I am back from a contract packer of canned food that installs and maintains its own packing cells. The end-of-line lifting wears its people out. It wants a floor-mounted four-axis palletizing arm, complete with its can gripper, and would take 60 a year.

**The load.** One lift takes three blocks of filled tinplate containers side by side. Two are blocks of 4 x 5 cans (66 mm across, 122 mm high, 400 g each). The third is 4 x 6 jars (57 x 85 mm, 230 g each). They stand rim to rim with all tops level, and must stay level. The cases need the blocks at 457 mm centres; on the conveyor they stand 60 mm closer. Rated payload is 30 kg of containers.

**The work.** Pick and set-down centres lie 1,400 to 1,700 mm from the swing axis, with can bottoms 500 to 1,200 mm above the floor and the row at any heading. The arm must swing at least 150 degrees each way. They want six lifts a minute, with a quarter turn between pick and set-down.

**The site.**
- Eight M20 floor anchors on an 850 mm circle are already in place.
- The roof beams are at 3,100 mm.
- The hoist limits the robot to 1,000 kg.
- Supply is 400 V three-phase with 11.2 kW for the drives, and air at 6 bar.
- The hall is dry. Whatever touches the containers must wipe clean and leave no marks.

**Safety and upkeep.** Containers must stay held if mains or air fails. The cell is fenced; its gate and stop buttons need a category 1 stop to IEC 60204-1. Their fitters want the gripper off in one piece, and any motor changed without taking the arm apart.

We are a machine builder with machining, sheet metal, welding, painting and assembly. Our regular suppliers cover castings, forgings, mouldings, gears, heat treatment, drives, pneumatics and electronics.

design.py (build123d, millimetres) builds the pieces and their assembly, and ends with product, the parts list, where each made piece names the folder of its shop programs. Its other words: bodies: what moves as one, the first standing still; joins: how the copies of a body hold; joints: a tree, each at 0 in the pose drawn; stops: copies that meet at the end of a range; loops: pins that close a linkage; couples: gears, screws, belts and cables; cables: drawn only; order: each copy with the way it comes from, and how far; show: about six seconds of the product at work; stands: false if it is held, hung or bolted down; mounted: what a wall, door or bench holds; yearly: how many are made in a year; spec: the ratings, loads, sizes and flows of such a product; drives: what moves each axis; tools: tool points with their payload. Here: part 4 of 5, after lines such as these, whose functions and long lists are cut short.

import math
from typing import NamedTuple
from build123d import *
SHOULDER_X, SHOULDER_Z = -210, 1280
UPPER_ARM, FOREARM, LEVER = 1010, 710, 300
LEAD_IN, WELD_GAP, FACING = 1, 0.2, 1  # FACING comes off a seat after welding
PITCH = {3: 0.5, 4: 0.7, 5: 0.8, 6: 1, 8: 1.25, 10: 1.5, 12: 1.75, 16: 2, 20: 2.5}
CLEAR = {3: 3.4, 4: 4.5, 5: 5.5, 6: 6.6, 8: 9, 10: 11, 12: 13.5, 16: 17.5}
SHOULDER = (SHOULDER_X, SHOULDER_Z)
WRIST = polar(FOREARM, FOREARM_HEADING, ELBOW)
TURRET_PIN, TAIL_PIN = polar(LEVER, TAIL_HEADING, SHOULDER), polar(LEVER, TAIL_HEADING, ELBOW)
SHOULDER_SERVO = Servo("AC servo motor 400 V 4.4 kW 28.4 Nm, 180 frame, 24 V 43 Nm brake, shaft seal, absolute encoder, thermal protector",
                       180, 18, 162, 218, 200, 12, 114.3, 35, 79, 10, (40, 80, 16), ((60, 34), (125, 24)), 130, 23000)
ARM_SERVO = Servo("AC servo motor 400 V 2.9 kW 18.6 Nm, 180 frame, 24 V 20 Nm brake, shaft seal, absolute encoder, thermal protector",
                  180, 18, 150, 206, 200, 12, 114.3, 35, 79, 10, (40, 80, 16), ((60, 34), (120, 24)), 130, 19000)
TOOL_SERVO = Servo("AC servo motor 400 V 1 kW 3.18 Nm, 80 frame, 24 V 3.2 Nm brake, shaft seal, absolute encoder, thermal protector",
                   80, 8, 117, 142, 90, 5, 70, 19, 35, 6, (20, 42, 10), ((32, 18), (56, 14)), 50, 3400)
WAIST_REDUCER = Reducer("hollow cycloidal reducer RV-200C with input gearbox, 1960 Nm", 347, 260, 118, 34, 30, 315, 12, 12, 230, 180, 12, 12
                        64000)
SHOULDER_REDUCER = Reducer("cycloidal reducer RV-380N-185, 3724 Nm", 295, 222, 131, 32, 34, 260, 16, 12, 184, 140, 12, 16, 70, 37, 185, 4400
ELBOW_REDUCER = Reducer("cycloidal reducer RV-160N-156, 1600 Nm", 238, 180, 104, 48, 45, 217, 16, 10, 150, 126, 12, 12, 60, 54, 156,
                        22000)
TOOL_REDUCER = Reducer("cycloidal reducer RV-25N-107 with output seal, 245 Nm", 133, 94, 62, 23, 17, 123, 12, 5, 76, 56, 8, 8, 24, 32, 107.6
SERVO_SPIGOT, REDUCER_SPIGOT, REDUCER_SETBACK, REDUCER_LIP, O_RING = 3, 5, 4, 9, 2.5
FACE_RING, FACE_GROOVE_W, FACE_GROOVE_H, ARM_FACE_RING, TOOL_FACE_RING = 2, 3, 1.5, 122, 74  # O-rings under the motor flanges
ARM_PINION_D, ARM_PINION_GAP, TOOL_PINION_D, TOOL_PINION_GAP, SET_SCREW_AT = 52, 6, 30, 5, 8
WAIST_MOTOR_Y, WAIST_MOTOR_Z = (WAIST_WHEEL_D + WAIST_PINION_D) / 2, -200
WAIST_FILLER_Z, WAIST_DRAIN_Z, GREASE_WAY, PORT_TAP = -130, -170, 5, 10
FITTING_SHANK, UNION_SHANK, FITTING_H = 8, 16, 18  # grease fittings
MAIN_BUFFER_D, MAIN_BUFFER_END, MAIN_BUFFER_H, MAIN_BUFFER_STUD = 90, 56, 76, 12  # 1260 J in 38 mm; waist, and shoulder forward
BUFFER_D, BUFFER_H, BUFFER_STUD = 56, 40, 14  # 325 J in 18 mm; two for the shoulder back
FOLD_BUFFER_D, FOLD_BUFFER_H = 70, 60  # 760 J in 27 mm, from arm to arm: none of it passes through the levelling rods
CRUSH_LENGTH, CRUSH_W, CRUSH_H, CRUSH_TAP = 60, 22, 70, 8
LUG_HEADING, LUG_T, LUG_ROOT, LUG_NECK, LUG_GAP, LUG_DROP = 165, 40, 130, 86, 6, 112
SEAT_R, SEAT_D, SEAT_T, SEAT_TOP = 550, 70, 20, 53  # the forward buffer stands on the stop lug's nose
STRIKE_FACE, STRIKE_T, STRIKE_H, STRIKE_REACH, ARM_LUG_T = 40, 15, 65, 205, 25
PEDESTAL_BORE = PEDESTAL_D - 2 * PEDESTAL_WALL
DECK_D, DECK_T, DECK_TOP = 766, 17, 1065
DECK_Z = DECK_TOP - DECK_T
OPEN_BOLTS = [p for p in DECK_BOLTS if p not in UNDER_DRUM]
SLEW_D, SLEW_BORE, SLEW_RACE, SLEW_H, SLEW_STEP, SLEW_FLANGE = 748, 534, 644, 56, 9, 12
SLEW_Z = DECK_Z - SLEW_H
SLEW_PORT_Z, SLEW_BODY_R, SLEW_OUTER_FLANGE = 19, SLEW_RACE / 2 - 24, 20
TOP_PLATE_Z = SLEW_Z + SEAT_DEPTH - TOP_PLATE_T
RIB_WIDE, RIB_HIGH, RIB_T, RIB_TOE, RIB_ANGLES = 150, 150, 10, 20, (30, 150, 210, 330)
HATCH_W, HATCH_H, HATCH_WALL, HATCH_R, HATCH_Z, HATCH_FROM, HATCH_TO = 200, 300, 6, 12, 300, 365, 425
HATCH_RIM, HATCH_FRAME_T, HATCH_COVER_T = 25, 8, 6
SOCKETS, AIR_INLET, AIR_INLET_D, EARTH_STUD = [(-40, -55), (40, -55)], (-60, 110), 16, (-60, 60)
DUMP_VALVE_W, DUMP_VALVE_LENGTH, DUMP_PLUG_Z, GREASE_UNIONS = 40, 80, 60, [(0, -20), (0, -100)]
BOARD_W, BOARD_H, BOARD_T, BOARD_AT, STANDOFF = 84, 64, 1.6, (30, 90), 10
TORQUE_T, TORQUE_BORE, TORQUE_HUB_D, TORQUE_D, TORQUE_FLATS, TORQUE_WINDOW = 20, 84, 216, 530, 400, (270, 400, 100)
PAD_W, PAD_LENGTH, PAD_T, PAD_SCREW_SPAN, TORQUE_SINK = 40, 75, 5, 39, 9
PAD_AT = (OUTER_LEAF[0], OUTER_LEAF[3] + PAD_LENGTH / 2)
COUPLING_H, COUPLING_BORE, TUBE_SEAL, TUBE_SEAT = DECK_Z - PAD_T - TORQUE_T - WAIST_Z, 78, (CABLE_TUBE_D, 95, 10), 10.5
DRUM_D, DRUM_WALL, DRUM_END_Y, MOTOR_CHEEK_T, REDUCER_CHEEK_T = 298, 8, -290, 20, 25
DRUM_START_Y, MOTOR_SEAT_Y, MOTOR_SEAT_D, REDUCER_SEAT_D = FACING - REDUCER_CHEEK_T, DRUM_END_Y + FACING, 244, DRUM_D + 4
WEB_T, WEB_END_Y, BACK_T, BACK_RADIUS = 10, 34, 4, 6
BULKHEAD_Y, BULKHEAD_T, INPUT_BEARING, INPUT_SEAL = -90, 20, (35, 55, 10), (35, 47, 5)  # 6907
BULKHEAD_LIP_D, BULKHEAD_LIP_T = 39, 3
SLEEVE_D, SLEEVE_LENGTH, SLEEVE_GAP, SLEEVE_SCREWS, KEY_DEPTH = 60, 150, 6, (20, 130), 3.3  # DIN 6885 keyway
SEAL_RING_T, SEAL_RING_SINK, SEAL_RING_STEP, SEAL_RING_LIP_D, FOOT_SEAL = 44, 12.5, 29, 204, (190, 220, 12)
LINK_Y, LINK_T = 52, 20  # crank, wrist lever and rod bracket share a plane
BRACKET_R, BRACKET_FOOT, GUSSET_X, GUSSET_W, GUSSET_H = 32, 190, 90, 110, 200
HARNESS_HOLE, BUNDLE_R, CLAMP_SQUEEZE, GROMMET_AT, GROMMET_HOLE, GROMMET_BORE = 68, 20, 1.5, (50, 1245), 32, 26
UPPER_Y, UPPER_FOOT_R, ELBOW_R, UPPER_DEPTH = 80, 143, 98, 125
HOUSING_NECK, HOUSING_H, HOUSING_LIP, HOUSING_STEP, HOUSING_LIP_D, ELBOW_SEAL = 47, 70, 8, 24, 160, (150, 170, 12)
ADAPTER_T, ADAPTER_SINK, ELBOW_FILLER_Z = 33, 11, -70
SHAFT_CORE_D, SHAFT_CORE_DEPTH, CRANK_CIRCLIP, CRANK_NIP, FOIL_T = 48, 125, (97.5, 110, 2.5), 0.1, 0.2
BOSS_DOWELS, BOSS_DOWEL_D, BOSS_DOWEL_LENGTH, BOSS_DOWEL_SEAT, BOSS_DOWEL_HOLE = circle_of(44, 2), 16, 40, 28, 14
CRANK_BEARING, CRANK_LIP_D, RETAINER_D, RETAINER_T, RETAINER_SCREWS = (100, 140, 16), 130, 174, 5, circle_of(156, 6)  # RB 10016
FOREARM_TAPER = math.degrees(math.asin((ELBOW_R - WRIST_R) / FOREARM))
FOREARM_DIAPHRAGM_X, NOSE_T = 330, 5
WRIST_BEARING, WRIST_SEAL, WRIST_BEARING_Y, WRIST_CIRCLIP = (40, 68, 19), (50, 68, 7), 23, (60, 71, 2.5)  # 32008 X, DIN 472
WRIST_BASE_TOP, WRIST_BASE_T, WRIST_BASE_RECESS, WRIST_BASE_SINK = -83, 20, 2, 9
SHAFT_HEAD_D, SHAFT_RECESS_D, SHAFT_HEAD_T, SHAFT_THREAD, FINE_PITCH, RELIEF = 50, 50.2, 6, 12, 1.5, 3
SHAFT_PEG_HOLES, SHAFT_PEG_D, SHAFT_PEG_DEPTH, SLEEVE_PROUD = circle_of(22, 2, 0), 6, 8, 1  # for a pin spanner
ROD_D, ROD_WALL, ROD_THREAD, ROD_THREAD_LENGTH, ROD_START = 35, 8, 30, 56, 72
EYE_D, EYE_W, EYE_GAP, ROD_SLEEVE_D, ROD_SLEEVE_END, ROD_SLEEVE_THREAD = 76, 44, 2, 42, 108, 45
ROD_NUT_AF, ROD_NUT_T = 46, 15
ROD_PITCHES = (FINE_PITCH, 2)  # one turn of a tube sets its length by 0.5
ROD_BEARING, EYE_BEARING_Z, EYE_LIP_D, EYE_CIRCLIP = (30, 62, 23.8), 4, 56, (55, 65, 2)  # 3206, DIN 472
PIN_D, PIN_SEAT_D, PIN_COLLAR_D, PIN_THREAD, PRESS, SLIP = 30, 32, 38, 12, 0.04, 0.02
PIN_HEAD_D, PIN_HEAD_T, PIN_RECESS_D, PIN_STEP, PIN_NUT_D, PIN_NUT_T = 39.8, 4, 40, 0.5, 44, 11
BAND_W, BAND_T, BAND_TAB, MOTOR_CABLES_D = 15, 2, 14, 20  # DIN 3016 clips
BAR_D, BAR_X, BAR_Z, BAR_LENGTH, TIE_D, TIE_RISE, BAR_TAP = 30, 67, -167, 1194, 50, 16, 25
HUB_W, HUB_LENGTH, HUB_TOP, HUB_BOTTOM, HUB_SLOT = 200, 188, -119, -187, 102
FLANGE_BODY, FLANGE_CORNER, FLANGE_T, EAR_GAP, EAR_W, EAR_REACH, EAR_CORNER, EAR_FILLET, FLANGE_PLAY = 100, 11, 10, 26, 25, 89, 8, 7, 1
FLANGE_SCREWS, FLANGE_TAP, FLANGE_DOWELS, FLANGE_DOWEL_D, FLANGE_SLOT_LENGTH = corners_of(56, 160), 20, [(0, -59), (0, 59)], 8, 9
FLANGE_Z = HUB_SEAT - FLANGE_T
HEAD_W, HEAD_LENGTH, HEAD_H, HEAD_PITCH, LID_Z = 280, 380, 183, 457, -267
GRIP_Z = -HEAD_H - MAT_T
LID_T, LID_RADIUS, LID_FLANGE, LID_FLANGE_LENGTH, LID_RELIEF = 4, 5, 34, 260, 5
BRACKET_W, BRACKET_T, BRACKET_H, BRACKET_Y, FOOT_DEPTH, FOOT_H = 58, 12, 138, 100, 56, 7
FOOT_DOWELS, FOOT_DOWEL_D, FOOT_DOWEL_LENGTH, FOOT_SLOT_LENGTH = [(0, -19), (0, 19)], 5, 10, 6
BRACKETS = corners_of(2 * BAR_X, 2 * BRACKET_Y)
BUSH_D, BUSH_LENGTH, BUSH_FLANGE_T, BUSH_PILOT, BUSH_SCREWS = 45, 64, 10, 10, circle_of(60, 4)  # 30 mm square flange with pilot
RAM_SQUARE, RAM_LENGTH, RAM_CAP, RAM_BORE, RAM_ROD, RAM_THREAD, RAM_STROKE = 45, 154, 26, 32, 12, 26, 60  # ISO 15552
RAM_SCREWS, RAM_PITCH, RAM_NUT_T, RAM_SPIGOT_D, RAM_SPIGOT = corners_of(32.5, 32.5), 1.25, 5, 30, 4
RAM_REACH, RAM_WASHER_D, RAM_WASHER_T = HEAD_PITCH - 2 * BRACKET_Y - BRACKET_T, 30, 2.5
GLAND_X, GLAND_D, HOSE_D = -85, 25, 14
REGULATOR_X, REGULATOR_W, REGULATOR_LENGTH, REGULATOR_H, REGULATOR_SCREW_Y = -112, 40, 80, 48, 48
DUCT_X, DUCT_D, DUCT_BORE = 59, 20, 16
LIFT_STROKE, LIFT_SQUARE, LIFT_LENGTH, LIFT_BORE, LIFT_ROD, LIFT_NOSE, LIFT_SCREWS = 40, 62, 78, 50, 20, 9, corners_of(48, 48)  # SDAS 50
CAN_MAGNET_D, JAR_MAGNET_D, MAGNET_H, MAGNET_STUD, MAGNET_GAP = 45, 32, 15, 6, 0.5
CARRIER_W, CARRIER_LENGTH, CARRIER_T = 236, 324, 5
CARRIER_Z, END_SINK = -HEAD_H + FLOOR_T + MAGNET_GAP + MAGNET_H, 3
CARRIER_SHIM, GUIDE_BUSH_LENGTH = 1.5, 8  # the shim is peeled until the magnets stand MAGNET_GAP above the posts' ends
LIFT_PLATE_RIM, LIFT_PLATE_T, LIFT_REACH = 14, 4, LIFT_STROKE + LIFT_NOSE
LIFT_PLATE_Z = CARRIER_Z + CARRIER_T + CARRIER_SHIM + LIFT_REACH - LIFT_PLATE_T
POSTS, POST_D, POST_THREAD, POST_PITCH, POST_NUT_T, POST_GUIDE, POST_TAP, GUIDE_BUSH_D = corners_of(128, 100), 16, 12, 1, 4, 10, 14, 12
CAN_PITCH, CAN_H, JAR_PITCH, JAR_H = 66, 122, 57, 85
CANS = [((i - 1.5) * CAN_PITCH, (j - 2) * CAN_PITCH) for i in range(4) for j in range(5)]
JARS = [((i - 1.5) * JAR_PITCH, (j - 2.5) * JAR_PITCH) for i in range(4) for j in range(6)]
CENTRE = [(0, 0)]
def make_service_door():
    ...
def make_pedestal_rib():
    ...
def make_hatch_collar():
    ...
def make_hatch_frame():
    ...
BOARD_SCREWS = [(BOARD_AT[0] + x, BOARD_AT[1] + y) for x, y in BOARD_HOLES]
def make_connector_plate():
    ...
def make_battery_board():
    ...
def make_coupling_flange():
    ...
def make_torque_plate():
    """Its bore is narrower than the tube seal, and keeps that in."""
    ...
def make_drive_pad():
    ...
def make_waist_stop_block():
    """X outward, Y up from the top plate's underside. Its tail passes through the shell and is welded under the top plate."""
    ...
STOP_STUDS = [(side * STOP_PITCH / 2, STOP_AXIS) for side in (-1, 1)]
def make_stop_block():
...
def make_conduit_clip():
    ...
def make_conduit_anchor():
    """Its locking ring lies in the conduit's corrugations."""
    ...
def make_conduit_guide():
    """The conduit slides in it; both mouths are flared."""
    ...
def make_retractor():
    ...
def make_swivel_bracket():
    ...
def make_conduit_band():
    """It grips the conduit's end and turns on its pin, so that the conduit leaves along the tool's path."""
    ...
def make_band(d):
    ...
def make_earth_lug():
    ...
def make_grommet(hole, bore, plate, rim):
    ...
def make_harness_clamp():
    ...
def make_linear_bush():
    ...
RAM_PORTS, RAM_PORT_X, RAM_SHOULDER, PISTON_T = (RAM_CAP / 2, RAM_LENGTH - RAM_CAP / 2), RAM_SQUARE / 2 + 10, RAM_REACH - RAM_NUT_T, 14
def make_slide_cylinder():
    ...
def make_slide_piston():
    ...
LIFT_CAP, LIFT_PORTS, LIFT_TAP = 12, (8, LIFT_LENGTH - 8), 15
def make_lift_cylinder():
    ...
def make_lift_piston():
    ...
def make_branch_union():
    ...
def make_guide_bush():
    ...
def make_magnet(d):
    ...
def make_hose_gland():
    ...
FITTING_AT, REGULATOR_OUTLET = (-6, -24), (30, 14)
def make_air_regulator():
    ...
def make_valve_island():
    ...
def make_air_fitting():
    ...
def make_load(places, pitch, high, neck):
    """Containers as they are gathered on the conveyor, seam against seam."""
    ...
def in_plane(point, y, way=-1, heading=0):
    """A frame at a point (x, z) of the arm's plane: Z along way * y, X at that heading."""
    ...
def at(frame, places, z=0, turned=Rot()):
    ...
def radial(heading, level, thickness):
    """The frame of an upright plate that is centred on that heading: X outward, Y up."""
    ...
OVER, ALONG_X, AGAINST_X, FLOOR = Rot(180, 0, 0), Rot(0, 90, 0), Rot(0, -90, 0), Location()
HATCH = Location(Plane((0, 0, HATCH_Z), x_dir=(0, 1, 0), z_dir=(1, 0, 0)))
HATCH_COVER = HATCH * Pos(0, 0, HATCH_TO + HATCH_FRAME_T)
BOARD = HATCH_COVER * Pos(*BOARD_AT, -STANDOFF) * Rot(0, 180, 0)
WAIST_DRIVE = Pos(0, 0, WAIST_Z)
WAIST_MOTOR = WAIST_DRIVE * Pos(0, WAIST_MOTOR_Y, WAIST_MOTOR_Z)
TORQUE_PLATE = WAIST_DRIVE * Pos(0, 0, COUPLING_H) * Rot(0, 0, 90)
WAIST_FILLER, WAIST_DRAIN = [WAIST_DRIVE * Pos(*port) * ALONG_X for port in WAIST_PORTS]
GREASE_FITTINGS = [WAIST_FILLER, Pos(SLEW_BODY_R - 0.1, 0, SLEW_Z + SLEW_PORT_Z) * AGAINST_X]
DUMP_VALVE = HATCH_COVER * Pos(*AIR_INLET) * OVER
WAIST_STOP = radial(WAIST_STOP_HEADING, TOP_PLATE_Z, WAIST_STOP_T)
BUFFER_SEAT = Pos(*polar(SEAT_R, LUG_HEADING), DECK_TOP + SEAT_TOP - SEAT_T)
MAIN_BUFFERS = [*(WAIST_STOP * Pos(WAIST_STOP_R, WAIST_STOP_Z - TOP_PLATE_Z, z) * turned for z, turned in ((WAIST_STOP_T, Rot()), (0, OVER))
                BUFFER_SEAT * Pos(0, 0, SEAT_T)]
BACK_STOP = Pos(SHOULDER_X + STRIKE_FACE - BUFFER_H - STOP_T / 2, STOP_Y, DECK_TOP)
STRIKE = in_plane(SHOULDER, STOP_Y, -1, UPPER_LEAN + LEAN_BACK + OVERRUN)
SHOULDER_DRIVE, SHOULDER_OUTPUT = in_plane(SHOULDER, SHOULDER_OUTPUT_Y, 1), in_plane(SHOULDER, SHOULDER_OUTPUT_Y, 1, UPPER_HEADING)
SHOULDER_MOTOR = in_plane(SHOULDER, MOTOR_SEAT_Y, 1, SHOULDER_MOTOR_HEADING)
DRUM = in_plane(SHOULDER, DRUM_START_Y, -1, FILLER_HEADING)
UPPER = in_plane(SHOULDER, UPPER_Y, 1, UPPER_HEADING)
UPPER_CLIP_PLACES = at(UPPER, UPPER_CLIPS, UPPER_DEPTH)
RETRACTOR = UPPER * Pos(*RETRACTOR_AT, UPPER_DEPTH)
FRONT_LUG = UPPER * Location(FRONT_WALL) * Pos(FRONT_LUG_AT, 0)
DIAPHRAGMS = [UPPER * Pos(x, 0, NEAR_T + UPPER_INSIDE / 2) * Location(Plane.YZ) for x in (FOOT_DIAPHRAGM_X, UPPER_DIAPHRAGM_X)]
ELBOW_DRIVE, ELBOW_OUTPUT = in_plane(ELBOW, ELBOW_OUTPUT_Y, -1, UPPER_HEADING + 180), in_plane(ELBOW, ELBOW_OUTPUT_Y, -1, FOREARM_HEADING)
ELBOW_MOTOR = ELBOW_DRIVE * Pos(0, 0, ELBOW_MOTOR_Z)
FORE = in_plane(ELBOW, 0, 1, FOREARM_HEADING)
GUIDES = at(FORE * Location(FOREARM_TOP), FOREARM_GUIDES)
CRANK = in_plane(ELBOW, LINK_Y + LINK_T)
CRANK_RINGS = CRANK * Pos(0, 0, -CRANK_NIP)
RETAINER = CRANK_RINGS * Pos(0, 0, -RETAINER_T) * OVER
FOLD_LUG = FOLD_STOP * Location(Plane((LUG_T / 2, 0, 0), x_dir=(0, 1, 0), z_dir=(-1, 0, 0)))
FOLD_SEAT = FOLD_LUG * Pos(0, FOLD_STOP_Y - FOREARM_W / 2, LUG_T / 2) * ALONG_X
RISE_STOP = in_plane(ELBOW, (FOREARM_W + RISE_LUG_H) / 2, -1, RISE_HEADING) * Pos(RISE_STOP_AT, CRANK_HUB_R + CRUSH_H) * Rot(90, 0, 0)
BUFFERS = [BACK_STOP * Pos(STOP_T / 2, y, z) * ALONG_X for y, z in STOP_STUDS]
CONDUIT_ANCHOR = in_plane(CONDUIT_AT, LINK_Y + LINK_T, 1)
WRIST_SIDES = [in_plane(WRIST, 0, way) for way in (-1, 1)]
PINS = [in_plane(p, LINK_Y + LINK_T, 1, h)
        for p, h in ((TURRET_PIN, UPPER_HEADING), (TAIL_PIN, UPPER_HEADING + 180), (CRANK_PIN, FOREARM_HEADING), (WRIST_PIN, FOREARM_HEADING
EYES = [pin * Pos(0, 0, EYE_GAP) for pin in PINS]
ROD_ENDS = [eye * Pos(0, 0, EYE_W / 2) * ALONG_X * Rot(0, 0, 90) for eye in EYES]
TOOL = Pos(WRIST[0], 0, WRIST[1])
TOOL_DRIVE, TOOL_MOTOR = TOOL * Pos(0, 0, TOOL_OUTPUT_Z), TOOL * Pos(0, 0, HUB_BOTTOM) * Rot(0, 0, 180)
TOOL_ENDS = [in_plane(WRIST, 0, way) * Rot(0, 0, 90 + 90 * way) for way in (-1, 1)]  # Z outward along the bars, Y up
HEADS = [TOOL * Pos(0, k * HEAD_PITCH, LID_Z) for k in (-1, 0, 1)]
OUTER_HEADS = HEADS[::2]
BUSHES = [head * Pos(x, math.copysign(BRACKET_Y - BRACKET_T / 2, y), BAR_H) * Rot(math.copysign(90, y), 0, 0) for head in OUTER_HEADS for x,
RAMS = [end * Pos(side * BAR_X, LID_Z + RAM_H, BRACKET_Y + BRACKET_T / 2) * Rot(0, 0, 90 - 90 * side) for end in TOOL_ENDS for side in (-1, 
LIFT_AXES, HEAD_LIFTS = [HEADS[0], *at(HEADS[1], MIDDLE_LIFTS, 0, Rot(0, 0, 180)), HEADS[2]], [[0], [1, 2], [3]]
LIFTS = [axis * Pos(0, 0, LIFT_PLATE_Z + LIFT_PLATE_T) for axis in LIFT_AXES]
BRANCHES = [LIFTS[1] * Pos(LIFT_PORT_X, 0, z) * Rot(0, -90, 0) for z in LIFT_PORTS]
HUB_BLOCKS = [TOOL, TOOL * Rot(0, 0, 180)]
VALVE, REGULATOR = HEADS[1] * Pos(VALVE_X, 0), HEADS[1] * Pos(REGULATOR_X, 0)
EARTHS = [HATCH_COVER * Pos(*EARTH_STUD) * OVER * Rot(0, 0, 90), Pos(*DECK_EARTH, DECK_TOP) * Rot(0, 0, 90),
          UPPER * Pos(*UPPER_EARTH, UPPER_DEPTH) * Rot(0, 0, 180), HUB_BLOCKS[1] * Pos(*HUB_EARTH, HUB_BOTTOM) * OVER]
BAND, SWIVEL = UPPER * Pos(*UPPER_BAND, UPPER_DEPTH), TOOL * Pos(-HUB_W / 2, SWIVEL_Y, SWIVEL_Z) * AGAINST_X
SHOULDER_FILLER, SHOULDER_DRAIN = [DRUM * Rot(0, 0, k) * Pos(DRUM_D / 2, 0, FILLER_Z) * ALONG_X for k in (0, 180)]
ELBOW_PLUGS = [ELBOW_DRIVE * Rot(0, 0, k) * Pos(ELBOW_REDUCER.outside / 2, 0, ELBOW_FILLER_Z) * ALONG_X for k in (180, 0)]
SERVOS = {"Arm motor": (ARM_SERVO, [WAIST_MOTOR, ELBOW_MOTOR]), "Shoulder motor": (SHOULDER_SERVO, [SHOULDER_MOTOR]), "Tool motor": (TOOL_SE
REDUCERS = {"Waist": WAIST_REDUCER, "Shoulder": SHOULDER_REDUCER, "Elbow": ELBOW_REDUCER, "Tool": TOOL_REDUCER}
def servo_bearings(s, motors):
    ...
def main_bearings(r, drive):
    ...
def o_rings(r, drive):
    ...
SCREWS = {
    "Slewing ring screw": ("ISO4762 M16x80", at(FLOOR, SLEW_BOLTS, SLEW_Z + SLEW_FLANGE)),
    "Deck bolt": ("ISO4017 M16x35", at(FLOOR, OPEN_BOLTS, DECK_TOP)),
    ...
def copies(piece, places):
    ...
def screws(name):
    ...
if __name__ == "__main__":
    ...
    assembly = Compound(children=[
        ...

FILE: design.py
        FLOOR * make_service_door(),  # Service door-1
        *copies(make_pedestal_rib(), [Rot(0, 0, a) * Pos(PEDESTAL_BORE / 2 - 0.05, RIB_T / 2, TOP_PLATE_Z) * Rot(0, 0, 180) * Rot(-90, 0, 0) for a in RIB_ANGLES]),  # Pedestal rib
        HATCH * make_hatch_collar(),  # Hatch collar-1
        HATCH * Pos(0, 0, HATCH_TO) * make_hatch_frame(),  # Hatch frame-1
        HATCH_COVER * make_connector_plate(),  # Connector plate-1
        *copies(make_socket(), at(HATCH_COVER, SOCKETS, HATCH_COVER_T)),  # Socket
        HATCH_COVER * Pos(*AIR_INLET, HATCH_COVER_T) * make_air_inlet(),  # Air inlet-1
        DUMP_VALVE * make_dump_valve(),  # Dump valve-1

        *copies(make_grease_fitting(UNION_SHANK, FITTING_H), at(HATCH_COVER, GREASE_UNIONS, HATCH_COVER_T)),  # Grease union
        *copies(make_grease_fitting(FITTING_SHANK, FITTING_H), GREASE_FITTINGS),  # Grease fitting
        WAIST_DRAIN * make_grease_fitting(FITTING_SHANK, FITTING_H),  # Grease relief-1
        *copies(make_standoff(), at(HATCH_COVER, BOARD_SCREWS, 0, OVER)),  # Standoff
        BOARD * make_battery_board(),  # Battery board-1
        Pos(0, 0, SLEW_Z) * make_slewing_inner(),  # Slewing inner ring-1
        Pos(0, 0, SLEW_Z) * make_slewing_outer(),  # Slewing outer ring-1
        WAIST_DRIVE * make_reducer_case(WAIST_REDUCER),  # Waist reducer case-1
        WAIST_DRIVE * make_reducer_output(WAIST_REDUCER),  # Waist reducer output-1
        *copies(make_reducer_bearing(WAIST_REDUCER), main_bearings(WAIST_REDUCER, WAIST_DRIVE)),  # Waist reducer bearing
        WAIST_DRIVE * make_centre_gear(),  # Waist centre gear-1
        WAIST_MOTOR * make_waist_pinion(),  # Waist pinion-1
        WAIST_MOTOR * Pos(0, 0, FACE_GROOVE_H / 2) * make_o_ring(ARM_FACE_RING, FACE_RING),  # Waist motor O-ring-1
        *copies(make_servo_housing(ARM_SERVO), [WAIST_MOTOR, ELBOW_MOTOR]),  # Arm motor housing
        *copies(make_servo_stator(ARM_SERVO), [WAIST_MOTOR, ELBOW_MOTOR]),  # Arm motor stator
        *copies(make_servo_rotor(ARM_SERVO), [WAIST_MOTOR, ELBOW_MOTOR]),  # Arm motor rotor
        *copies(make_servo_brake(ARM_SERVO), [WAIST_MOTOR, ELBOW_MOTOR]),  # Arm motor brake
        *copies(make_servo_encoder(ARM_SERVO), [WAIST_MOTOR, ELBOW_MOTOR]),  # Arm motor encoder
        *copies(make_servo_bearing(ARM_SERVO), servo_bearings(ARM_SERVO, [WAIST_MOTOR, ELBOW_MOTOR])),  # Arm motor bearing
        WAIST_DRIVE * make_coupling_flange(),  # Coupling flange-1
        TORQUE_PLATE * make_torque_plate(),  # Torque plate-1
        *copies(make_drive_pad(), [TORQUE_PLATE * Rot(0, 0, k) * Pos(*PAD_AT, TORQUE_T + PAD_T) for k in (0, 180)]),  # Drive pad
        WAIST_DRIVE * Pos(0, 0, COUPLING_H - TUBE_SEAT) * make_lip_seal(TUBE_SEAL),  # Tube seal-1
        WAIST_STOP * make_waist_stop_block(),  # Waist stop block-1
        BACK_STOP * make_stop_block(),  # Stop block-1
        *copies(make_main_buffer(), MAIN_BUFFERS),  # Main buffer
        *copies(make_buffer(BUFFER_D, BUFFER_H, 10), BUFFERS),  # Buffer
        radial(LUG_HEADING, DECK_TOP, LUG_T) * make_stop_lug(),  # Stop lug-1
        *copies(make_buffer_seat(), [BUFFER_SEAT, FOLD_SEAT]),  # Buffer seat
        Pos(0, 0, DECK_Z) * make_deck(),  # Deck-1
        in_plane(SHOULDER, DRUM_END_Y + MOTOR_CHEEK_T) * make_motor_cheek(),  # Motor cheek-1
        in_plane(SHOULDER, FACING) * make_reducer_cheek(),  # Reducer cheek-1
        DRUM * make_drum(),  # Drum-1
        in_plane(SHOULDER, BULKHEAD_Y + BULKHEAD_T) * make_bulkhead(),  # Bulkhead-1
        Pos(SHOULDER_X - WEB_T, (DRUM_END_Y + WEB_END_Y) / 2, DECK_TOP + WEB_H / 2) * Location(Plane.YZ) * make_saddle_web(),  # Saddle web-1
        in_plane(SHOULDER, DRUM_START_Y) * make_saddle_back(),  # Saddle back-1
        in_plane(TURRET_PIN, LINK_Y + LINK_T) * make_rod_bracket(),  # Rod bracket-1
        Location(Plane((GUSSET_X, LINK_Y, DECK_TOP), x_dir=(0, -1, 0), z_dir=(-1, 0, 0))) * make_bracket_gusset(),  # Bracket gusset-1
        in_plane(GROMMET_AT, LINK_Y + LINK_T, 1) * make_grommet(GROMMET_HOLE, GROMMET_BORE, LINK_T, 4),  # Grommet-1
        CONDUIT_ANCHOR * make_conduit_anchor(),  # Conduit anchor-1
        HEADS[1] * Pos(DUCT_X, 0) * make_grommet(DUCT_D, DUCT_BORE, LID_T, 2.5),  # Lid grommet-1
        Pos(0, 0, DECK_TOP) * make_harness_clamp(),  # Harness clamp-1
        *copies(ring(6.4, 11, 0, 0.7), EARTHS),  # Earth lock washer
        *copies(make_earth_lug(), [earth * Pos(0, 0, 0.7) for earth in EARTHS]),  # Earth lug
        SHOULDER_FILLER * make_filler_plug(10, 14, 7),  # Shoulder filler plug-1
        SHOULDER_DRAIN * make_screw(f"ISO4026 M10x{DRUM_WALL}"),  # Shoulder drain plug-1
        in_plane(SHOULDER, BULKHEAD_Y, 1) * make_bearing_ring(INPUT_BEARING, False),  # Input bearing inner ring-1
        in_plane(SHOULDER, BULKHEAD_Y, 1) * make_bearing_ring(INPUT_BEARING, True),  # Input bearing outer ring-1
        in_plane(SHOULDER, BULKHEAD_Y + BULKHEAD_T - BULKHEAD_LIP_T) * make_lip_seal(INPUT_SEAL),  # Input seal-1
        SHOULDER_MOTOR * make_servo_housing(SHOULDER_SERVO),  # Shoulder motor housing-1
        SHOULDER_MOTOR * make_servo_stator(SHOULDER_SERVO),  # Shoulder motor stator-1
        SHOULDER_MOTOR * make_servo_rotor(SHOULDER_SERVO),  # Shoulder motor rotor-1
        SHOULDER_MOTOR * make_servo_brake(SHOULDER_SERVO),  # Shoulder motor brake-1
        SHOULDER_MOTOR * make_servo_encoder(SHOULDER_SERVO),  # Shoulder motor encoder-1
        *copies(make_servo_bearing(SHOULDER_SERVO), servo_bearings(SHOULDER_SERVO, [SHOULDER_MOTOR])),  # Shoulder motor bearing
        SHOULDER_MOTOR * Pos(0, 0, SLEEVE_GAP) * make_sleeve_coupling(),  # Sleeve coupling-1
        SHOULDER_MOTOR * make_shoulder_pinion(),  # Shoulder pinion-1
        SHOULDER_DRIVE * make_reducer_case(SHOULDER_REDUCER),  # Shoulder reducer case-1
        SHOULDER_OUTPUT * make_reducer_output(SHOULDER_REDUCER),  # Shoulder reducer output-1
        *copies(make_reducer_bearing(SHOULDER_REDUCER), main_bearings(SHOULDER_REDUCER, SHOULDER_DRIVE)),  # Shoulder reducer bearing
        *o_rings(SHOULDER_REDUCER, SHOULDER_DRIVE),  # Shoulder O-ring
        SHOULDER_DRIVE * Pos(0, 0, -SHOULDER_REDUCER.neck) * make_seal_ring(),  # Seal ring-1
        SHOULDER_DRIVE * make_lip_seal(FOOT_SEAL),  # Foot seal-1
        SHOULDER_OUTPUT * make_foot_flange(),  # Foot flange-1
        SHOULDER_OUTPUT * make_wear_sleeve(),  # Wear sleeve-1
        UPPER * make_upper_near_plate(),  # Upper near plate-1
        UPPER * make_upper_wall(),  # Upper wall-1
        UPPER * make_upper_far_plate(),  # Upper far plate-1
        DIAPHRAGMS[0] * make_foot_diaphragm(),  # Foot diaphragm-1
        DIAPHRAGMS[1] * make_upper_diaphragm(),  # Upper diaphragm-1
        FRONT_LUG * make_front_lug(),  # Front lug-1
        *copies(make_back_lug(), [STRIKE * Pos(0, 0, y - ARM_LUG_T / 2) for y, _ in STOP_STUDS]),  # Back lug
        STRIKE * Pos(STRIKE_FACE + STRIKE_T / 2, STRIKE_H / 2 - STRIKE_REACH) * make_strike_plate(),  # Strike plate-1
        UPPER * Pos(0, 0, UPPER_DEPTH) * make_foot_cover(),  # Foot cover-1
        UPPER * Pos(UPPER_ARM, 0) * make_elbow_housing(),  # Elbow housing-1
        ELBOW_DRIVE * make_reducer_case(ELBOW_REDUCER),  # Elbow reducer case-1
        ELBOW_OUTPUT * make_reducer_output(ELBOW_REDUCER),  # Elbow reducer output-1
        *copies(make_reducer_bearing(ELBOW_REDUCER), main_bearings(ELBOW_REDUCER, ELBOW_DRIVE)),  # Elbow reducer bearing
        *o_rings(ELBOW_REDUCER, ELBOW_DRIVE),  # Elbow O-ring
        *copies(make_filler_plug(12, 22, 20), ELBOW_PLUGS),  # Elbow filler plug
        ELBOW_MOTOR * make_motor_adapter(),  # Motor adapter-1
        ELBOW_MOTOR * Pos(0, 0, FACE_GROOVE_H / 2) * make_o_ring(ARM_FACE_RING, FACE_RING),  # Elbow motor O-ring-1
        ELBOW_MOTOR * make_elbow_pinion(),  # Elbow pinion-1
        ELBOW_DRIVE * Pos(0, 0, 2) * make_lip_seal(ELBOW_SEAL),  # Elbow seal-1
        ELBOW_OUTPUT * make_elbow_shaft(),  # Elbow shaft-1
        *copies(make_dowel(BOSS_DOWEL_D, BOSS_DOWEL_LENGTH), at(ELBOW_OUTPUT, BOSS_DOWELS, JOURNAL_END - BOSS_DOWEL_SEAT)),  # Elbow dowel
        ELBOW_OUTPUT * Pos(0, 0, JOURNAL_END) * make_friction_foil(),  # Friction foil-1
        ELBOW_OUTPUT * Pos(0, 0, JOURNAL_GROOVE) * make_circlip(*CRANK_CIRCLIP),  # Crank circlip-1
        CRANK * make_bell_crank(),  # Bell crank-1
        CRANK_RINGS * make_bearing_ring(CRANK_BEARING, False),  # Crank bearing inner ring-1
        CRANK_RINGS * make_bearing_ring(CRANK_BEARING, True),  # Crank bearing outer ring-1
        RETAINER * make_bearing_retainer(),  # Bearing retainer-1
        *copies(make_forearm_plate(), [FORE * side * Pos(0, 0, FOREARM_INSIDE / 2) for side in (OVER, Rot())]),  # Forearm plate
        FORE * make_forearm_wall(),  # Forearm wall-1
        FORE * Pos(FOREARM, 0) * Rot(0, 0, FOREARM_TAPER - 90) * make_forearm_nose(),  # Forearm nose-1
        FORE * Pos(FOREARM_DIAPHRAGM_X, 0) * Location(Plane.YZ) * make_forearm_diaphragm(),  # Forearm diaphragm-1
        FORE * make_elbow_hub(),  # Elbow hub-1
        FORE * Pos(FOREARM, 0) * make_wrist_hub(),  # Wrist hub-1
        FOLD_LUG * make_fold_lug(),  # Fold lug-1
        FOLD_SEAT * Pos(0, 0, SEAT_T) * make_buffer(FOLD_BUFFER_D, FOLD_BUFFER_H, 16),  # Fold buffer-1
        RISE_STOP * make_rise_lug(),  # Rise lug-1
        RISE_STOP * make_crush_block(),  # Crush block-1
        *copies(make_conduit_clip(), UPPER_CLIP_PLACES),  # Conduit clip
        *copies(make_conduit_guide(), GUIDES),  # Conduit guide
        RETRACTOR * make_retractor(),  # Retractor-1
        BAND * make_band(MOTOR_CABLES_D),  # Cable band-1
        SWIVEL * make_swivel_bracket(),  # Swivel bracket-1
        SWIVEL * make_conduit_band(),  # Conduit band-1
        *copies(make_circlip(*WRIST_CIRCLIP), [side * Pos(0, 0, WRIST_BEARING_Y - WRIST_CIRCLIP[2]) for side in WRIST_SIDES]),  # Wrist circlip
        *copies(make_bearing_ring(WRIST_BEARING, False), [side * Pos(0, 0, WRIST_BEARING_Y) for side in WRIST_SIDES]),  # Wrist bearing inner ring
        *copies(make_bearing_ring(WRIST_BEARING, True), [side * Pos(0, 0, WRIST_BEARING_Y) for side in WRIST_SIDES]),  # Wrist bearing outer ring
        *copies(make_lip_seal(WRIST_SEAL), [side * Pos(0, 0, SPACER_Y + 1) for side in WRIST_SIDES]),  # Wrist seal
        WRIST_SIDES[0] * Pos(0, 0, SPACER_Y) * make_wrist_spacer(),  # Wrist spacer-1
        WRIST_SIDES[1] * Pos(0, 0, SPACER_Y) * make_wrist_sleeve(),  # Wrist sleeve-1
        in_plane(WRIST, -LINK_Y) * make_wrist_cheek(),  # Wrist cheek-1
        in_plane(WRIST, LINK_Y + LINK_T) * make_wrist_lever(),  # Wrist lever-1
        TOOL * Pos(0, 0, WRIST_BASE_TOP - WRIST_BASE_T) * make_wrist_base(),  # Wrist base-1
        in_plane(WRIST, -LINK_Y - LINK_T, 1) * make_wrist_shaft(),  # Wrist shaft-1
        in_plane(WRIST, LINK_Y + LINK_T + SLEEVE_PROUD, 1) * make_lock_nut(WRIST_BEARING[0], 58, 11),  # Wrist lock nut-1
        *copies(make_rod_pin(), PINS),  # Rod pin
        *copies(make_pin_spacer(), PINS),  # Pin spacer
        *copies(make_rod_eye(), EYES),  # Rod eye
        *copies(make_rod_sleeve(), ROD_ENDS[::2]),  # Rod sleeve
        *copies(make_coarse_rod_sleeve(), ROD_ENDS[1::2]),  # Coarse rod sleeve
        *copies(make_bearing_ring(ROD_BEARING, False), [eye * Pos(0, 0, EYE_BEARING_Z) for eye in EYES]),  # Rod bearing inner ring
        *copies(make_bearing_ring(ROD_BEARING, True), [eye * Pos(0, 0, EYE_BEARING_Z) for eye in EYES]),  # Rod bearing outer ring
        *copies(make_circlip(*EYE_CIRCLIP), [eye * Pos(0, 0, EYE_BEARING_Z - EYE_CIRCLIP[2]) for eye in EYES]),  # Circlip
        *copies(make_lock_nut(PIN_D, PIN_NUT_D, PIN_NUT_T), [pin * Pos(0, 0, PIN_NUT_Z) for pin in PINS]),  # Pin lock nut
        *copies(make_eye_cap(), [eye * Pos(0, 0, EYE_W) for eye in EYES]),  # Eye cap
        *copies(make_nut(ROD_THREAD, ROD_NUT_AF, ROD_NUT_T), [end * Pos(0, 0, ROD_SLEEVE_END) for end in ROD_ENDS[::2]]),  # Rod nut
        *copies(make_nut(ROD_THREAD, ROD_NUT_AF, ROD_NUT_T), [end * Pos(0, 0, ROD_SLEEVE_END) for end in ROD_ENDS[1::2]]),  # Coarse rod nut
        ROD_ENDS[0] * Pos(0, 0, ROD_START) * make_rear_rod(),  # Rear rod-1
        ROD_ENDS[2] * Pos(0, 0, ROD_START) * make_front_rod(),  # Front rod-1
        TOOL_DRIVE * make_reducer_case(TOOL_REDUCER),  # Tool reducer case-1
        TOOL_DRIVE * make_reducer_output(TOOL_REDUCER),  # Tool reducer output-1
        *copies(make_reducer_bearing(TOOL_REDUCER), main_bearings(TOOL_REDUCER, TOOL_DRIVE)),  # Tool reducer bearing
        *o_rings(TOOL_REDUCER, TOOL_DRIVE),  # Tool O-ring
        TOOL_MOTOR * Pos(0, 0, FACE_GROOVE_H / 2) * make_o_ring(TOOL_FACE_RING, FACE_RING),  # Tool motor O-ring-1
        TOOL_MOTOR * make_tool_pinion(),  # Tool pinion-1
        TOOL_MOTOR * make_servo_housing(TOOL_SERVO),  # Tool motor housing-1
        TOOL_MOTOR * make_servo_stator(TOOL_SERVO),  # Tool motor stator-1
        TOOL_MOTOR * make_servo_rotor(TOOL_SERVO),  # Tool motor rotor-1
        TOOL_MOTOR * make_servo_brake(TOOL_SERVO),  # Tool motor brake-1
        TOOL_MOTOR * make_servo_encoder(TOOL_SERVO),  # Tool motor encoder-1
        *copies(make_servo_bearing(TOOL_SERVO), servo_bearings(TOOL_SERVO, [TOOL_MOTOR])),  # Tool motor bearing
        TOOL * make_tool_flange(),  # Tool flange-1
        *copies(make_dowel(FLANGE_DOWEL_D, 2 * FLANGE_T), at(TOOL, FLANGE_DOWELS, FLANGE_Z - HUB_TAP)),  # Flange dowel
        *copies(make_hub_block(), HUB_BLOCKS),  # Hub block
        *copies(make_guide_bar(), at(TOOL_ENDS[0], [(-BAR_X, BAR_Z), (BAR_X, BAR_Z)], -BAR_LENGTH / 2)),  # Guide bar
        *copies(make_tie_bar(), [end * Pos(0, BAR_Z + TIE_RISE, HUB_LENGTH / 2) for end in TOOL_ENDS]),  # Tie bar
        *copies(make_end_plate(), [end * Pos(0, BAR_Z, BAR_LENGTH / 2) for end in TOOL_ENDS]),  # End plate
        *copies(ring(13, 24, 0, 2.5), [bolt * Pos(0, 0, -2.5) for bolt in SCREWS["End bolt"][1]]),  # End washer
        *copies(make_fixed_bracket(), at(HEADS[1], BRACKETS)),  # Fixed bracket
        *copies(make_slide_bracket(), [p for head in OUTER_HEADS for p in at(head, BRACKETS)]),  # Slide bracket
        *copies(make_dowel(FOOT_DOWEL_D, FOOT_DOWEL_LENGTH), [p for head in OUTER_HEADS for p in at(head, LID_DOWELS, -LID_T)]),  # Foot dowel
        *copies(make_linear_bush(), BUSHES),  # Linear bush
        *copies(make_slide_cylinder(), RAMS),  # Slide cylinder
        *copies(make_slide_piston(), RAMS),  # Slide piston
        *copies(make_nut(10, 16, RAM_NUT_T), [ram * Pos(0, 0, z) for ram in RAMS for z in (RAM_SHOULDER, RAM_REACH + BRACKET_T + RAM_WASHER_T)]),  # Piston nut
        *copies(ring(10.5, RAM_WASHER_D, 0, RAM_WASHER_T), [ram * Pos(0, 0, RAM_REACH + BRACKET_T) for ram in RAMS]),  # Piston washer
        HEADS[1] * make_middle_lid(),  # Middle lid-1
        HEADS[1] * make_motor_collar(),  # Motor collar-1
        *copies(make_outer_lid(), OUTER_HEADS),  # Outer lid

        *copies(make_box_wall(), [head * Rot(0, 0, k) for head in HEADS for k in (0, 180)]),  # Box wall
        *copies(make_box_floor(), [head * Pos(0, 0, -HEAD_H) for head in HEADS]),  # Box floor
        *copies(make_grip_mat(), [head * Pos(0, 0, GRIP_Z) for head in HEADS]),  # Grip mat
        *copies(make_guide_post(), [p for head in HEADS for p in at(head, POSTS)]),  # Guide post
        *copies(make_lock_nut(POST_THREAD, 22, POST_NUT_T), [p for head in HEADS for p in at(head, POSTS, POST_NUT_END)]),  # Post nut
        *copies(make_lift_plate(), [head * Pos(0, 0, LIFT_PLATE_Z) for head in OUTER_HEADS]),  # Lift plate
        HEADS[1] * Pos(0, 0, LIFT_PLATE_Z) * make_middle_lift_plate(),  # Middle lift plate-1
        *copies(make_lift_cylinder(), LIFTS),  # Lift cylinder
        *copies(make_lift_piston(), LIFTS),  # Lift piston
        *copies(make_branch_union(), BRANCHES),  # Branch union
        *copies(make_can_carrier(), [head * Pos(0, 0, CARRIER_Z) for head in HEADS[:2]]),  # Can carrier
        HEADS[2] * Pos(0, 0, CARRIER_Z) * make_jar_carrier(),  # Jar carrier-1
        *copies(ring(CLEAR[10], LIFT_ROD, 0, CARRIER_SHIM), [axis * Pos(0, 0, CARRIER_Z + CARRIER_T) for axis in LIFT_AXES]),  # Carrier shim
        *copies(make_guide_bush(), [p for head in HEADS for p in at(head, POSTS, CARRIER_Z)]),  # Guide bush
        *copies(make_magnet(CAN_MAGNET_D), [p for head in HEADS[:2] for p in at(head, CANS, CARRIER_Z)]),  # Pot magnet
        *copies(make_magnet(JAR_MAGNET_D), at(HEADS[2], JARS, CARRIER_Z)),  # Jar magnet
        *copies(make_hose_gland(), [head * Pos(GLAND_X, 0) for head in OUTER_HEADS]),  # Hose gland
        VALVE * make_valve_island(),  # Valve island-1
        REGULATOR * make_air_regulator(),  # Air regulator-1
        REGULATOR * Pos(*FITTING_AT, REGULATOR_H) * make_air_fitting(),  # Air fitting-1
        *copies(make_load(CANS, CAN_PITCH, CAN_H, 0), [head * Pos(0, 0, GRIP_Z) for head in HEADS[:2]]),  # Load of cans
        HEADS[2] * Pos(0, 0, GRIP_Z) * make_load(JARS, JAR_PITCH, JAR_H, 3),  # Load of jars-1
        *screws("Slewing ring screw"),  # Slewing ring screw
        *screws("Deck bolt"),  # Deck bolt
        *screws("Deck screw"),  # Deck screw
        *screws("Torque screw"),  # Torque screw
        *screws("Eye bolt plug"),  # Eye bolt plug
        *screws("Waist case screw"),  # Waist case screw
        *screws("Coupling screw"),  # Coupling screw
        *screws("Pad screw"),  # Pad screw
        *screws("Motor screw"),  # Motor screw
        *screws("Hatch screw"),  # Hatch screw
        *screws("Door screw"),  # Door screw
        *screws("Socket screw"),  # Socket screw
        *screws("Earth screw"),  # Earth screw
        *screws("Board screw"),  # Board screw
        *screws("Shoulder case screw"),  # Shoulder case screw
        *screws("Foot screw"),  # Foot screw
        *screws("Cover screw"),  # Cover screw
        *screws("Sleeve set screw"),  # Sleeve set screw
        *screws("Pinion set screw"),  # Pinion set screw
        *screws("Tool pinion set screw"),  # Tool pinion set screw
        *screws("Elbow case screw"),  # Elbow case screw
        *screws("Elbow shaft screw"),  # Elbow shaft screw
        *screws("Boss screw"),  # Boss screw
        *screws("Retainer screw"),  # Retainer screw
        *screws("Crush block screw"),  # Crush block screw
        *screws("Cheek screw"),  # Cheek screw
        *screws("Anchor screw"),  # Anchor screw
        *screws("Cap plug"),  # Cap plug
        *screws("Clip screw"),  # Clip screw
        *screws("Guide screw"),  # Guide screw
        *screws("Retractor screw"),  # Retractor screw
        *screws("Band screw"),  # Band screw
        *screws("Swivel screw"),  # Swivel screw
        *screws("Hub plug"),  # Hub plug
        *screws("Flange screw"),  # Flange screw
        *screws("Wrist base screw"),  # Wrist base screw
        *screws("Tool case screw"),  # Tool case screw
        *screws("Tool motor screw"),  # Tool motor screw
        *screws("Bar screw"),  # Bar screw
        *screws("Tie stud"),  # Tie stud
        *screws("End bolt"),  # End bolt
        *screws("Hub screw"),  # Hub screw
        *screws("Bracket screw"),  # Bracket screw
        *screws("Bush screw"),  # Bush screw
        *screws("Slide cylinder screw"),  # Slide cylinder screw
        *screws("Post screw"),  # Post screw
        *screws("Lift cylinder screw"),  # Lift cylinder screw
        *screws("Carrier screw"),  # Carrier screw
        *screws("Box screw"),  # Box screw
        *screws("Valve screw"),  # Valve screw
    ])


# ================================================================ product
RED, BLACK, STEEL, STAINLESS, ALUMINIUM = "#e02a1e paint", "black paint", "structural steel S355", "stainless steel 304", "aluminium 6061-T6"
MILD, C45, CRMO, SHAFTING, SILICONE = "mild steel S235", "steel C45", "alloy steel 42CrMo4", "hardened shaft steel", "silicone"


def named(piece, first=1, last=None):
    return [f"{piece}-{k}" for k in range(first, (last or first) + 1)]


def one(*pieces):
    return [f"{piece}-1" for piece in pieces]


def share(piece, each, index):
    """The copies that belong to one of several like units."""
    return named(piece, each * index + 1, each * (index + 1))


def every(screw):
    return named(screw, 1, len(SCREWS[screw][1]))


def thread(d, start, end, places=CENTRE, male=False, pitch=None):
    return [{"male": male, "d": d, "pitch": pitch or PITCH[d], "from": [x, y, start], "to": [x, y, end]} for x, y in places]


def side_thread(d, z, outside, inside):
    return [{"male": False, "d": d, "pitch": PITCH[d], "from": [-outside, 0, z], "to": [-inside, 0, z]}]


def port_thread(d, mouth, inward):
    return [{"male": False, "d": d, "pitch": PITCH[d], "from": list(mouth), "to": [mouth[0] + inward * PORT_TAP, *mouth[1:]]}]


def made(material, finish, *names):
    return {name: {"folder": name.lower().replace(" ", "_"), "material": material, "finish": finish} for name in names}


def bought(name, grams, finish="steel", material="steel", **more):
    return {"bought": name, "grams": round(grams, 1), "finish": finish, "material": material, **more}


def bearing(piece, name, grams):
    return {f"{piece} inner ring": bought(name, 0.4 * grams), f"{piece} outer ring": bought(name, 0.6 * grams)}


def lip_seal(size, grams):
    return bought("radial lip seal %g x %g x %g NBR" % size, grams, "black rubber", "rubber NBR")


SERVO_PARTS = {"housing": (0.32, "#242424 paint"), "stator": (0.36, "copper"), "rotor": (0.2, "steel"), "brake": (0.07, "blackened steel"),
               "encoder": (0.01, "black plastic"), "bearing": (0.02, "steel")}
ROD_THREADS = [thread(ROD_THREAD, 0, ROD_THREAD_LENGTH, male=True, pitch=ROD_PITCHES[0])
               + thread(ROD_THREAD, c - 2 * ROD_START, c - 2 * ROD_START - ROD_THREAD_LENGTH, male=True, pitch=ROD_PITCHES[1]) for c in (FOREARM, UPPER_ARM)]
SLIDE_CYLINDER = "cushioned pneumatic cylinder ISO 15552, bore 32, stroke 60, with long rod thread, flow controls and two reed switches 24 V"
LIFT_CYLINDER = "compact pneumatic cylinder SDAS, bore 50, stroke 40, with flow controls and two reed switches 24 V"
SWIVEL_CLAMP = "swivel end clamp for 40 mm corrugated conduit"

pieces = {
    **made(MILD, BLACK, "Foot ring", "Pedestal shell", "Service door", "Pedestal rib", "Hatch collar", "Hatch frame", "Connector plate"),
    **made(STEEL, BLACK, "Top plate", "Screw boss", "Waist stop block"),
    **made(STEEL, "blackened steel", "Drive pad"),
    **made(MILD, RED, "Foot cover", "Bearing retainer"),
    **made(STEEL, RED, "Deck", "Motor cheek", "Reducer cheek", "Drum", "Bulkhead", "Saddle web", "Saddle back", "Rod bracket", "Bracket gusset", "Foot flange",
           "Seal ring", "Upper near plate", "Upper wall", "Upper far plate", "Upper diaphragm", "Foot diaphragm", "Elbow housing", "Bell crank",
           "Forearm plate", "Forearm wall", "Forearm nose", "Forearm diaphragm", "Elbow hub", "Wrist hub", "Wrist cheek", "Wrist lever", "Wrist base",
           "Rod eye", "Rod sleeve", "Coarse rod sleeve", "Front rod", "Rear rod",
           "Stop lug", "Buffer seat", "Stop block", "Front lug", "Back lug", "Strike plate", "Fold lug", "Rise lug"),
    **made(C45, "blackened steel", "Coupling flange", "Sleeve coupling", "Wrist spacer", "Wrist sleeve", "Pin spacer"),
    **made(C45, "zinc steel", "Motor adapter", "Tool flange"),
    **made(CRMO, "blackened steel", "Elbow shaft", "Torque plate"),
    **made(CRMO, RED, "Wrist shaft", "Rod pin"),
    **made(ALUMINIUM, RED, "Eye cap"),
    **made(ALUMINIUM, "aluminium", "Hub block", "Tie bar", "Fixed bracket", "Slide bracket"),
    **made(MILD, "zinc steel", "Can carrier", "Jar carrier"),
    **made(SILICONE, "grey rubber", "Grip mat", "Motor collar"),
    **made(STAINLESS, "stainless steel", "End plate", "Middle lid", "Outer lid", "Box wall", "Box floor", "Guide post", "Lift plate", "Middle lift plate"),
    **made(SHAFTING, "chrome", "Guide bar"),
    **made("FR4", "green plastic", "Battery board"),
    **{f"{motor} {part}": bought(s.name, part_share * s.grams, finish) for motor, (s, _) in SERVOS.items()
       for part, (part_share, finish) in SERVO_PARTS.items()},
    **{f"{axis} reducer case": bought(r.name, 0.43 * r.grams, "steel" if axis == "Waist" else RED) for axis, r in REDUCERS.items()},
    **{f"{axis} reducer output": bought(r.name, 0.49 * r.grams, threads=thread(r.output_bolt, 0, -2 * r.output_bolt, r.output_holes))
       for axis, r in REDUCERS.items()},
    **{f"{axis} reducer bearing": bought(r.name, 0.02 * r.grams) for axis, r in REDUCERS.items()},
    **{f"{axis} O-ring": {"bought": f"ORING {r.pilot - 4}x{O_RING}"} for axis, r in REDUCERS.items() if axis != "Waist"},
    **{f"{axis} motor O-ring": {"bought": f"ORING {bore}x{FACE_RING}"}
       for axis, bore in (("Waist", ARM_FACE_RING), ("Elbow", ARM_FACE_RING), ("Tool", TOOL_FACE_RING))},
    "Waist centre gear": bought(WAIST_REDUCER.name, 6000),
    "Waist pinion": bought(WAIST_REDUCER.name, 700, threads=side_thread(8, ARM_PINION_GAP + SET_SCREW_AT, ARM_PINION_D / 2, ARM_SERVO.shaft / 2)),
    "Shoulder pinion": bought(SHOULDER_REDUCER.name, 2000),
    "Elbow pinion": bought(ELBOW_REDUCER.name, 850, threads=side_thread(8, ARM_PINION_GAP + SET_SCREW_AT, ARM_PINION_D / 2, ARM_SERVO.shaft / 2)),
    "Tool pinion": bought(TOOL_REDUCER.name, 160, threads=side_thread(5, TOOL_PINION_GAP + SET_SCREW_AT, TOOL_PINION_D / 2, TOOL_SERVO.shaft / 2)),
    **bearing("Slewing", "flanged four-point slewing bearing 748 x 534 x 56, sealed, drilled to order", 42500),
    **bearing("Input bearing", "ball bearing 6907-2RS", 75),
    **bearing("Crank bearing", "crossed roller bearing RB 10016 UU", 830),
    **bearing("Wrist bearing", "taper roller bearing 32008 X", 280),
    **bearing("Rod bearing", "double-row angular contact bearing 3206-2RS", 290),
    "Tube seal": lip_seal(TUBE_SEAL, 45), "Input seal": lip_seal(INPUT_SEAL, 8), "Foot seal": lip_seal(FOOT_SEAL, 190), "Elbow seal": lip_seal(ELBOW_SEAL, 105),
    "Wrist seal": lip_seal(WRIST_SEAL, 22),
    "Foot dowel": {"bought": f"ISO2338 {FOOT_DOWEL_D}x{FOOT_DOWEL_LENGTH}", "finish": "stainless steel"},
    "Flange dowel": {"bought": f"ISO2338 {FLANGE_DOWEL_D}x{2 * FLANGE_T}", "finish": "stainless steel"},
    "Wear sleeve": bought("shaft wear sleeve 185 x 190 x 16, 58 HRC, plunge-ground to Ra 0.4, with bore sealant", 165),
    "Piston washer": bought("large washer ISO 7093 M10", 12, "stainless steel", "stainless steel"),
    "Friction foil": bought("diamond-coated friction foil, 96 x 0.2, cut to order", 10),
    "Carrier shim": bought("laminated peel shim 11 x 20 x 1.5", 2.5, "stainless steel", "stainless steel"),
    "Crank circlip": bought("external circlip, light series SW 100 x 2.5", 38, "blackened steel", "spring steel", flexible=True),
    "Elbow dowel": bought(f"hardened dowel pin ISO 8734 {BOSS_DOWEL_D} x {BOSS_DOWEL_LENGTH}", 63),
    "Circlip": bought("internal circlip DIN 472 62 x 2", 11, "blackened steel", "spring steel", flexible=True),
    "Wrist circlip": bought("internal circlip DIN 472 68 x 2.5", 19, "blackened steel", "spring steel", flexible=True),
    "Wrist lock nut": bought("lock nut with locking insert KMK 8, M40 x 1.5", 85, threads=thread(WRIST_BEARING[0], 0, 11, pitch=FINE_PITCH)),
    "Pin lock nut": bought("self-locking slotted nut with nylon ring GUK M30 x 1.5", 50, threads=thread(PIN_D, 0, PIN_NUT_T, pitch=FINE_PITCH)),
    **{name: bought(f"thin hexagon nut DIN 439 M30 x {pitch}", 110, RED, threads=thread(ROD_THREAD, 0, ROD_NUT_T, pitch=pitch))
       for name, pitch in zip(("Rod nut", "Coarse rod nut"), ROD_PITCHES)},
    "Post nut": bought("lock nut KM 1, M12 x 1", 6, threads=thread(POST_THREAD, 0, POST_NUT_T, pitch=POST_PITCH)),
    "Piston nut": {"bought": f"ISO4035 M10x{RAM_PITCH}"}, "End washer": {"bought": "ISO7089 M12"},
    "Main buffer": bought("axial profile damper 90 x 76 with M16 stud, 1260 J", 280, "black rubber", "TPE", threads=thread(16, 0, -MAIN_BUFFER_STUD, male=True)),
    "Buffer": bought("polyurethane stop buffer 56 x 40 with M10 stud, 325 J", 170, "black rubber", "TPU", threads=thread(10, 0, -BUFFER_STUD, male=True)),
    "Fold buffer": bought("polyurethane stop buffer 70 x 60 with M16 stud, 760 J", 390, "black rubber", "TPU", threads=thread(16, 0, -BUFFER_STUD, male=True)),
    "Crush block": bought("pre-crushed aluminium honeycomb absorber 60 x 22 x 70 on a base tapped M5, 19 kN over 43 mm", 50, BLACK, "aluminium",
                          threads=thread(5, 0, CRUSH_TAP, RISE_SCREWS)),
    "Grease relief": bought("grease relief fitting M10, opens outward at 0.1 bar", 14, "brass", "brass", threads=thread(10, 0, -FITTING_SHANK, male=True)),
    "Grease fitting": bought("straight fitting M10 for 6 mm grease line", 14, "brass", "brass", threads=thread(10, 0, -FITTING_SHANK, male=True)),
    "Grease union": bought("bulkhead grease nipple M10 for 6 mm line, with cap", 18, "brass", "brass", threads=thread(10, 0, -UNION_SHANK, male=True)),
    "Shoulder filler plug": bought("grease filler plug M10", 13, RED, threads=thread(10, 0, -8, male=True)),
    "Shoulder drain plug": bought("flush socket plug DIN 906 M10", 3, RED, threads=thread(10, 0, -DRUM_WALL, male=True)),
    "Elbow filler plug": bought("grease filler and relief plug M12", 60, RED, threads=thread(12, 0, -8, male=True)),
    "Socket": bought("heavy-duty connector, size 24B bulkhead housing with keyed modular insert, 500 V 40 A", 260, "grey paint", "aluminium"),
    "Air inlet": bought("bulkhead push-in union for 10 mm tube, M16 x 1.5", 35, "brass", "brass",
                        threads=thread(AIR_INLET_D, 0, -18, male=True, pitch=FINE_PITCH)),
    "Dump valve": bought("monitored safety exhaust and soft-start valve 3/2, spring return, 24 V 3 W, with silencer", 420, "black plastic", "aluminium",
                         threads=thread(AIR_INLET_D, 0, 14, pitch=FINE_PITCH)),
    "Standoff": bought("hexagon standoff M3 x 10, male and female", 2, "brass", "brass",
                       threads=thread(3, 0, -HATCH_COVER_T, male=True) + thread(3, STANDOFF, STANDOFF - 7)),
    "Conduit clip": bought("conduit clip for 40 mm corrugated conduit", 35, "#303030 plastic", "PA6"),
    "Conduit anchor": bought("flanged end fitting with locking ring for 40 mm corrugated conduit", 65, "#303030 plastic", "PA6"),
    "Conduit guide": bought("trumpet slide guide for 40 mm corrugated conduit", 40, "#303030 plastic", "acetal (POM)"),
    "Retractor": bought("spring retractor reel, 40 N over 1 m of cord", 600, "#303030 plastic", "PA6"),
    "Cable band": bought("rubber-lined clip DIN 3016, 20 x 15", 14, "black rubber"),
    "Swivel bracket": bought(SWIVEL_CLAMP, 50, "stainless steel", "stainless steel"),
    "Conduit band": bought(SWIVEL_CLAMP, 80, "stainless steel", "stainless steel"),
    "Earth lug": bought("crimp ring terminal M6 for 4 mm2", 2, "zinc steel", "copper"),
    "Earth lock washer": bought("serrated lock washer DIN 6798 A 6.4", 0.4, "zinc steel"),
    "Harness clamp": bought("split cable clamp for eleven cables, for a 68 mm hole", 65, "black rubber", "TPE"),
    "Grommet": bought("rubber cable bushing 26 x 32", 11, "black rubber", "rubber CR"),
    "Lid grommet": bought("rubber cable bushing 16 x 20", 2, "black rubber", "rubber CR"),
    "Linear bush": bought("pilot-flanged linear ball bush, 30 mm, square flange tapped M6", 480, "chrome", threads=thread(6, 0, BUSH_FLANGE_T, BUSH_SCREWS)),
    "Slide cylinder": bought(SLIDE_CYLINDER, 520, "aluminium", "aluminium", threads=thread(6, 0, 16, RAM_SCREWS)),
    "Slide piston": bought(SLIDE_CYLINDER, 170, "chrome", threads=thread(10, RAM_SHOULDER, RAM_SHOULDER + RAM_THREAD, male=True, pitch=RAM_PITCH)),
    "Lift cylinder": bought(LIFT_CYLINDER, 480, "aluminium", "aluminium", threads=thread(8, 0, LIFT_TAP, LIFT_SCREWS)),
    "Lift piston": bought(LIFT_CYLINDER, 205, "chrome", threads=thread(10, -LIFT_REACH, LIFT_TAP - LIFT_REACH)),
    "Branch union": bought("push-in Y union with 6 mm stem, for two 6 mm tubes", 6, "black plastic", "PBT-GF30"),
    "Guide bush": bought("steel-backed PTFE plain bush ISO 3547, 10 x 12 x 8", 2),
    **{name: bought(f"neodymium disc magnet N48, {d} x {MAGNET_H}, with M6 stud", grams, "nickel", threads=thread(MAGNET_STUD, 0, CARRIER_T, male=True))
       for name, d, grams in (("Pot magnet", CAN_MAGNET_D, 180), ("Jar magnet", JAR_MAGNET_D, 92))},
    "Hose gland": bought("conduit gland M25 x 1.5", 18, "black plastic", "PA6", threads=thread(GLAND_D, 0, -8, male=True, pitch=FINE_PITCH)),
    "Valve island": bought("valve terminal, seven bistable 5/2 solenoid valves 24 V 1 W with 6 mm push-in ports, bus node and eight M8 inputs", 650,
                           "black plastic", "aluminium"),
    "Air regulator": bought("pressure regulator with pressure switch 24 V", 280, "black plastic", "aluminium",
                            threads=thread(10, REGULATOR_H, REGULATOR_H - 8, [FITTING_AT])),
    "Air fitting": bought("push-in shut-off tee for 10 mm tube", 30, "#1f78e6 plastic", "PBT-GF30", threads=thread(10, 0, -7, male=True)),
    "Load of cans": bought("20 tinplate food cans 66 x 122, filled", 400 * len(CANS), "#d8262a paint", prop=True),
    "Load of jars": bought("24 tinplate jars 57 x 85, filled", 230 * len(JARS), "#e6c81e paint", prop=True),
    **{name: {"bought": size} for name, (size, _) in SCREWS.items()},
}
for name in ("Deck bolt", "Torque screw", "Eye bolt plug", "Cap plug", "Boss screw", "Cover screw", "Retainer screw", "Cheek screw"):
    pieces[name]["finish"] = RED
pieces["Door screw"]["finish"] = "blackened steel"
for name in ("Bar screw", "End bolt", "End washer", "Hub screw", "Bracket screw", "Bush screw", "Slide cylinder screw", "Piston nut", "Post screw", "Box screw",
             "Valve screw", "Swivel screw", "Hub plug"):
    pieces[name]["finish"] = "stainless steel"
for name, threads in {
    "Front rod": ROD_THREADS[0],
    "Rear rod": ROD_THREADS[1],
    "Rod sleeve": thread(ROD_THREAD, ROD_SLEEVE_END, ROD_SLEEVE_END - ROD_SLEEVE_THREAD, pitch=ROD_PITCHES[0]),
    "Coarse rod sleeve": thread(ROD_THREAD, ROD_SLEEVE_END, ROD_SLEEVE_END - ROD_SLEEVE_THREAD, pitch=ROD_PITCHES[1]),
    "Slewing outer ring": thread(16, SLEW_H, SLEW_H - SLEW_OUTER_FLANGE, OPEN_BOLTS),
    "Slewing inner ring": port_thread(10, (SLEW_BODY_R, 0, SLEW_PORT_Z), 1),
    "Elbow reducer case": [t for side in (-1, 1) for t in port_thread(12, (side * ELBOW_REDUCER.outside / 2, 0, ELBOW_FILLER_Z), -side)],
    "Waist reducer case": thread(12, -WAIST_REDUCER.neck, WAIST_REDUCER.back, WAIST_REDUCER.case_holes)
    + thread(12, WAIST_MOTOR_Z, WAIST_MOTOR_Z + 20, [(x, y + WAIST_MOTOR_Y) for x, y in ARM_SERVO.holes])
    + [t for port in WAIST_PORTS for t in port_thread(10, port, -1)],
}.items():
    pieces[name]["threads"] = threads


def motor_case(motor, k=0):
    return [f"{motor} {part}-{k + 1}" for part in ("housing", "stator", "brake", "encoder")] + share(f"{motor} bearing", 2, k)


def reducer_case(axis):
    return [f"{axis} reducer case-1", *named(f"{axis} reducer bearing", 1, 2)]


def pivot(k):
    return [f"{piece}-{k}" for piece in ("Rod pin", "Pin spacer", "Rod bearing inner ring", "Pin lock nut")]


def at_rod_end(piece, k):
    """The sleeve or nut at that eye: each rod has a fine end, then a coarse one."""
    return f"{'Rod' if k % 2 else 'Coarse rod'} {piece}-{(k + 1) // 2}"


def rod_body(rod_name, first):
    return [rod_name, *(c for piece in ("Rod eye", "Rod bearing outer ring", "Circlip", "Eye cap", "Cap plug") for c in named(piece, first, first + 1)),
            *(at_rod_end(piece, k) for piece in ("sleeve", "nut") for k in (first, first + 1))]


def earthing(k):
    return [f"Earth {piece}-{k + 1}" for piece in ("lock washer", "lug", "screw")]


LIDS, CARRIERS, HEAD_NAMES = ["Outer lid-1", "Middle lid-1", "Outer lid-2"], ["Can carrier-1", "Can carrier-2", "Jar carrier-1"], ["near", "middle", "far"]
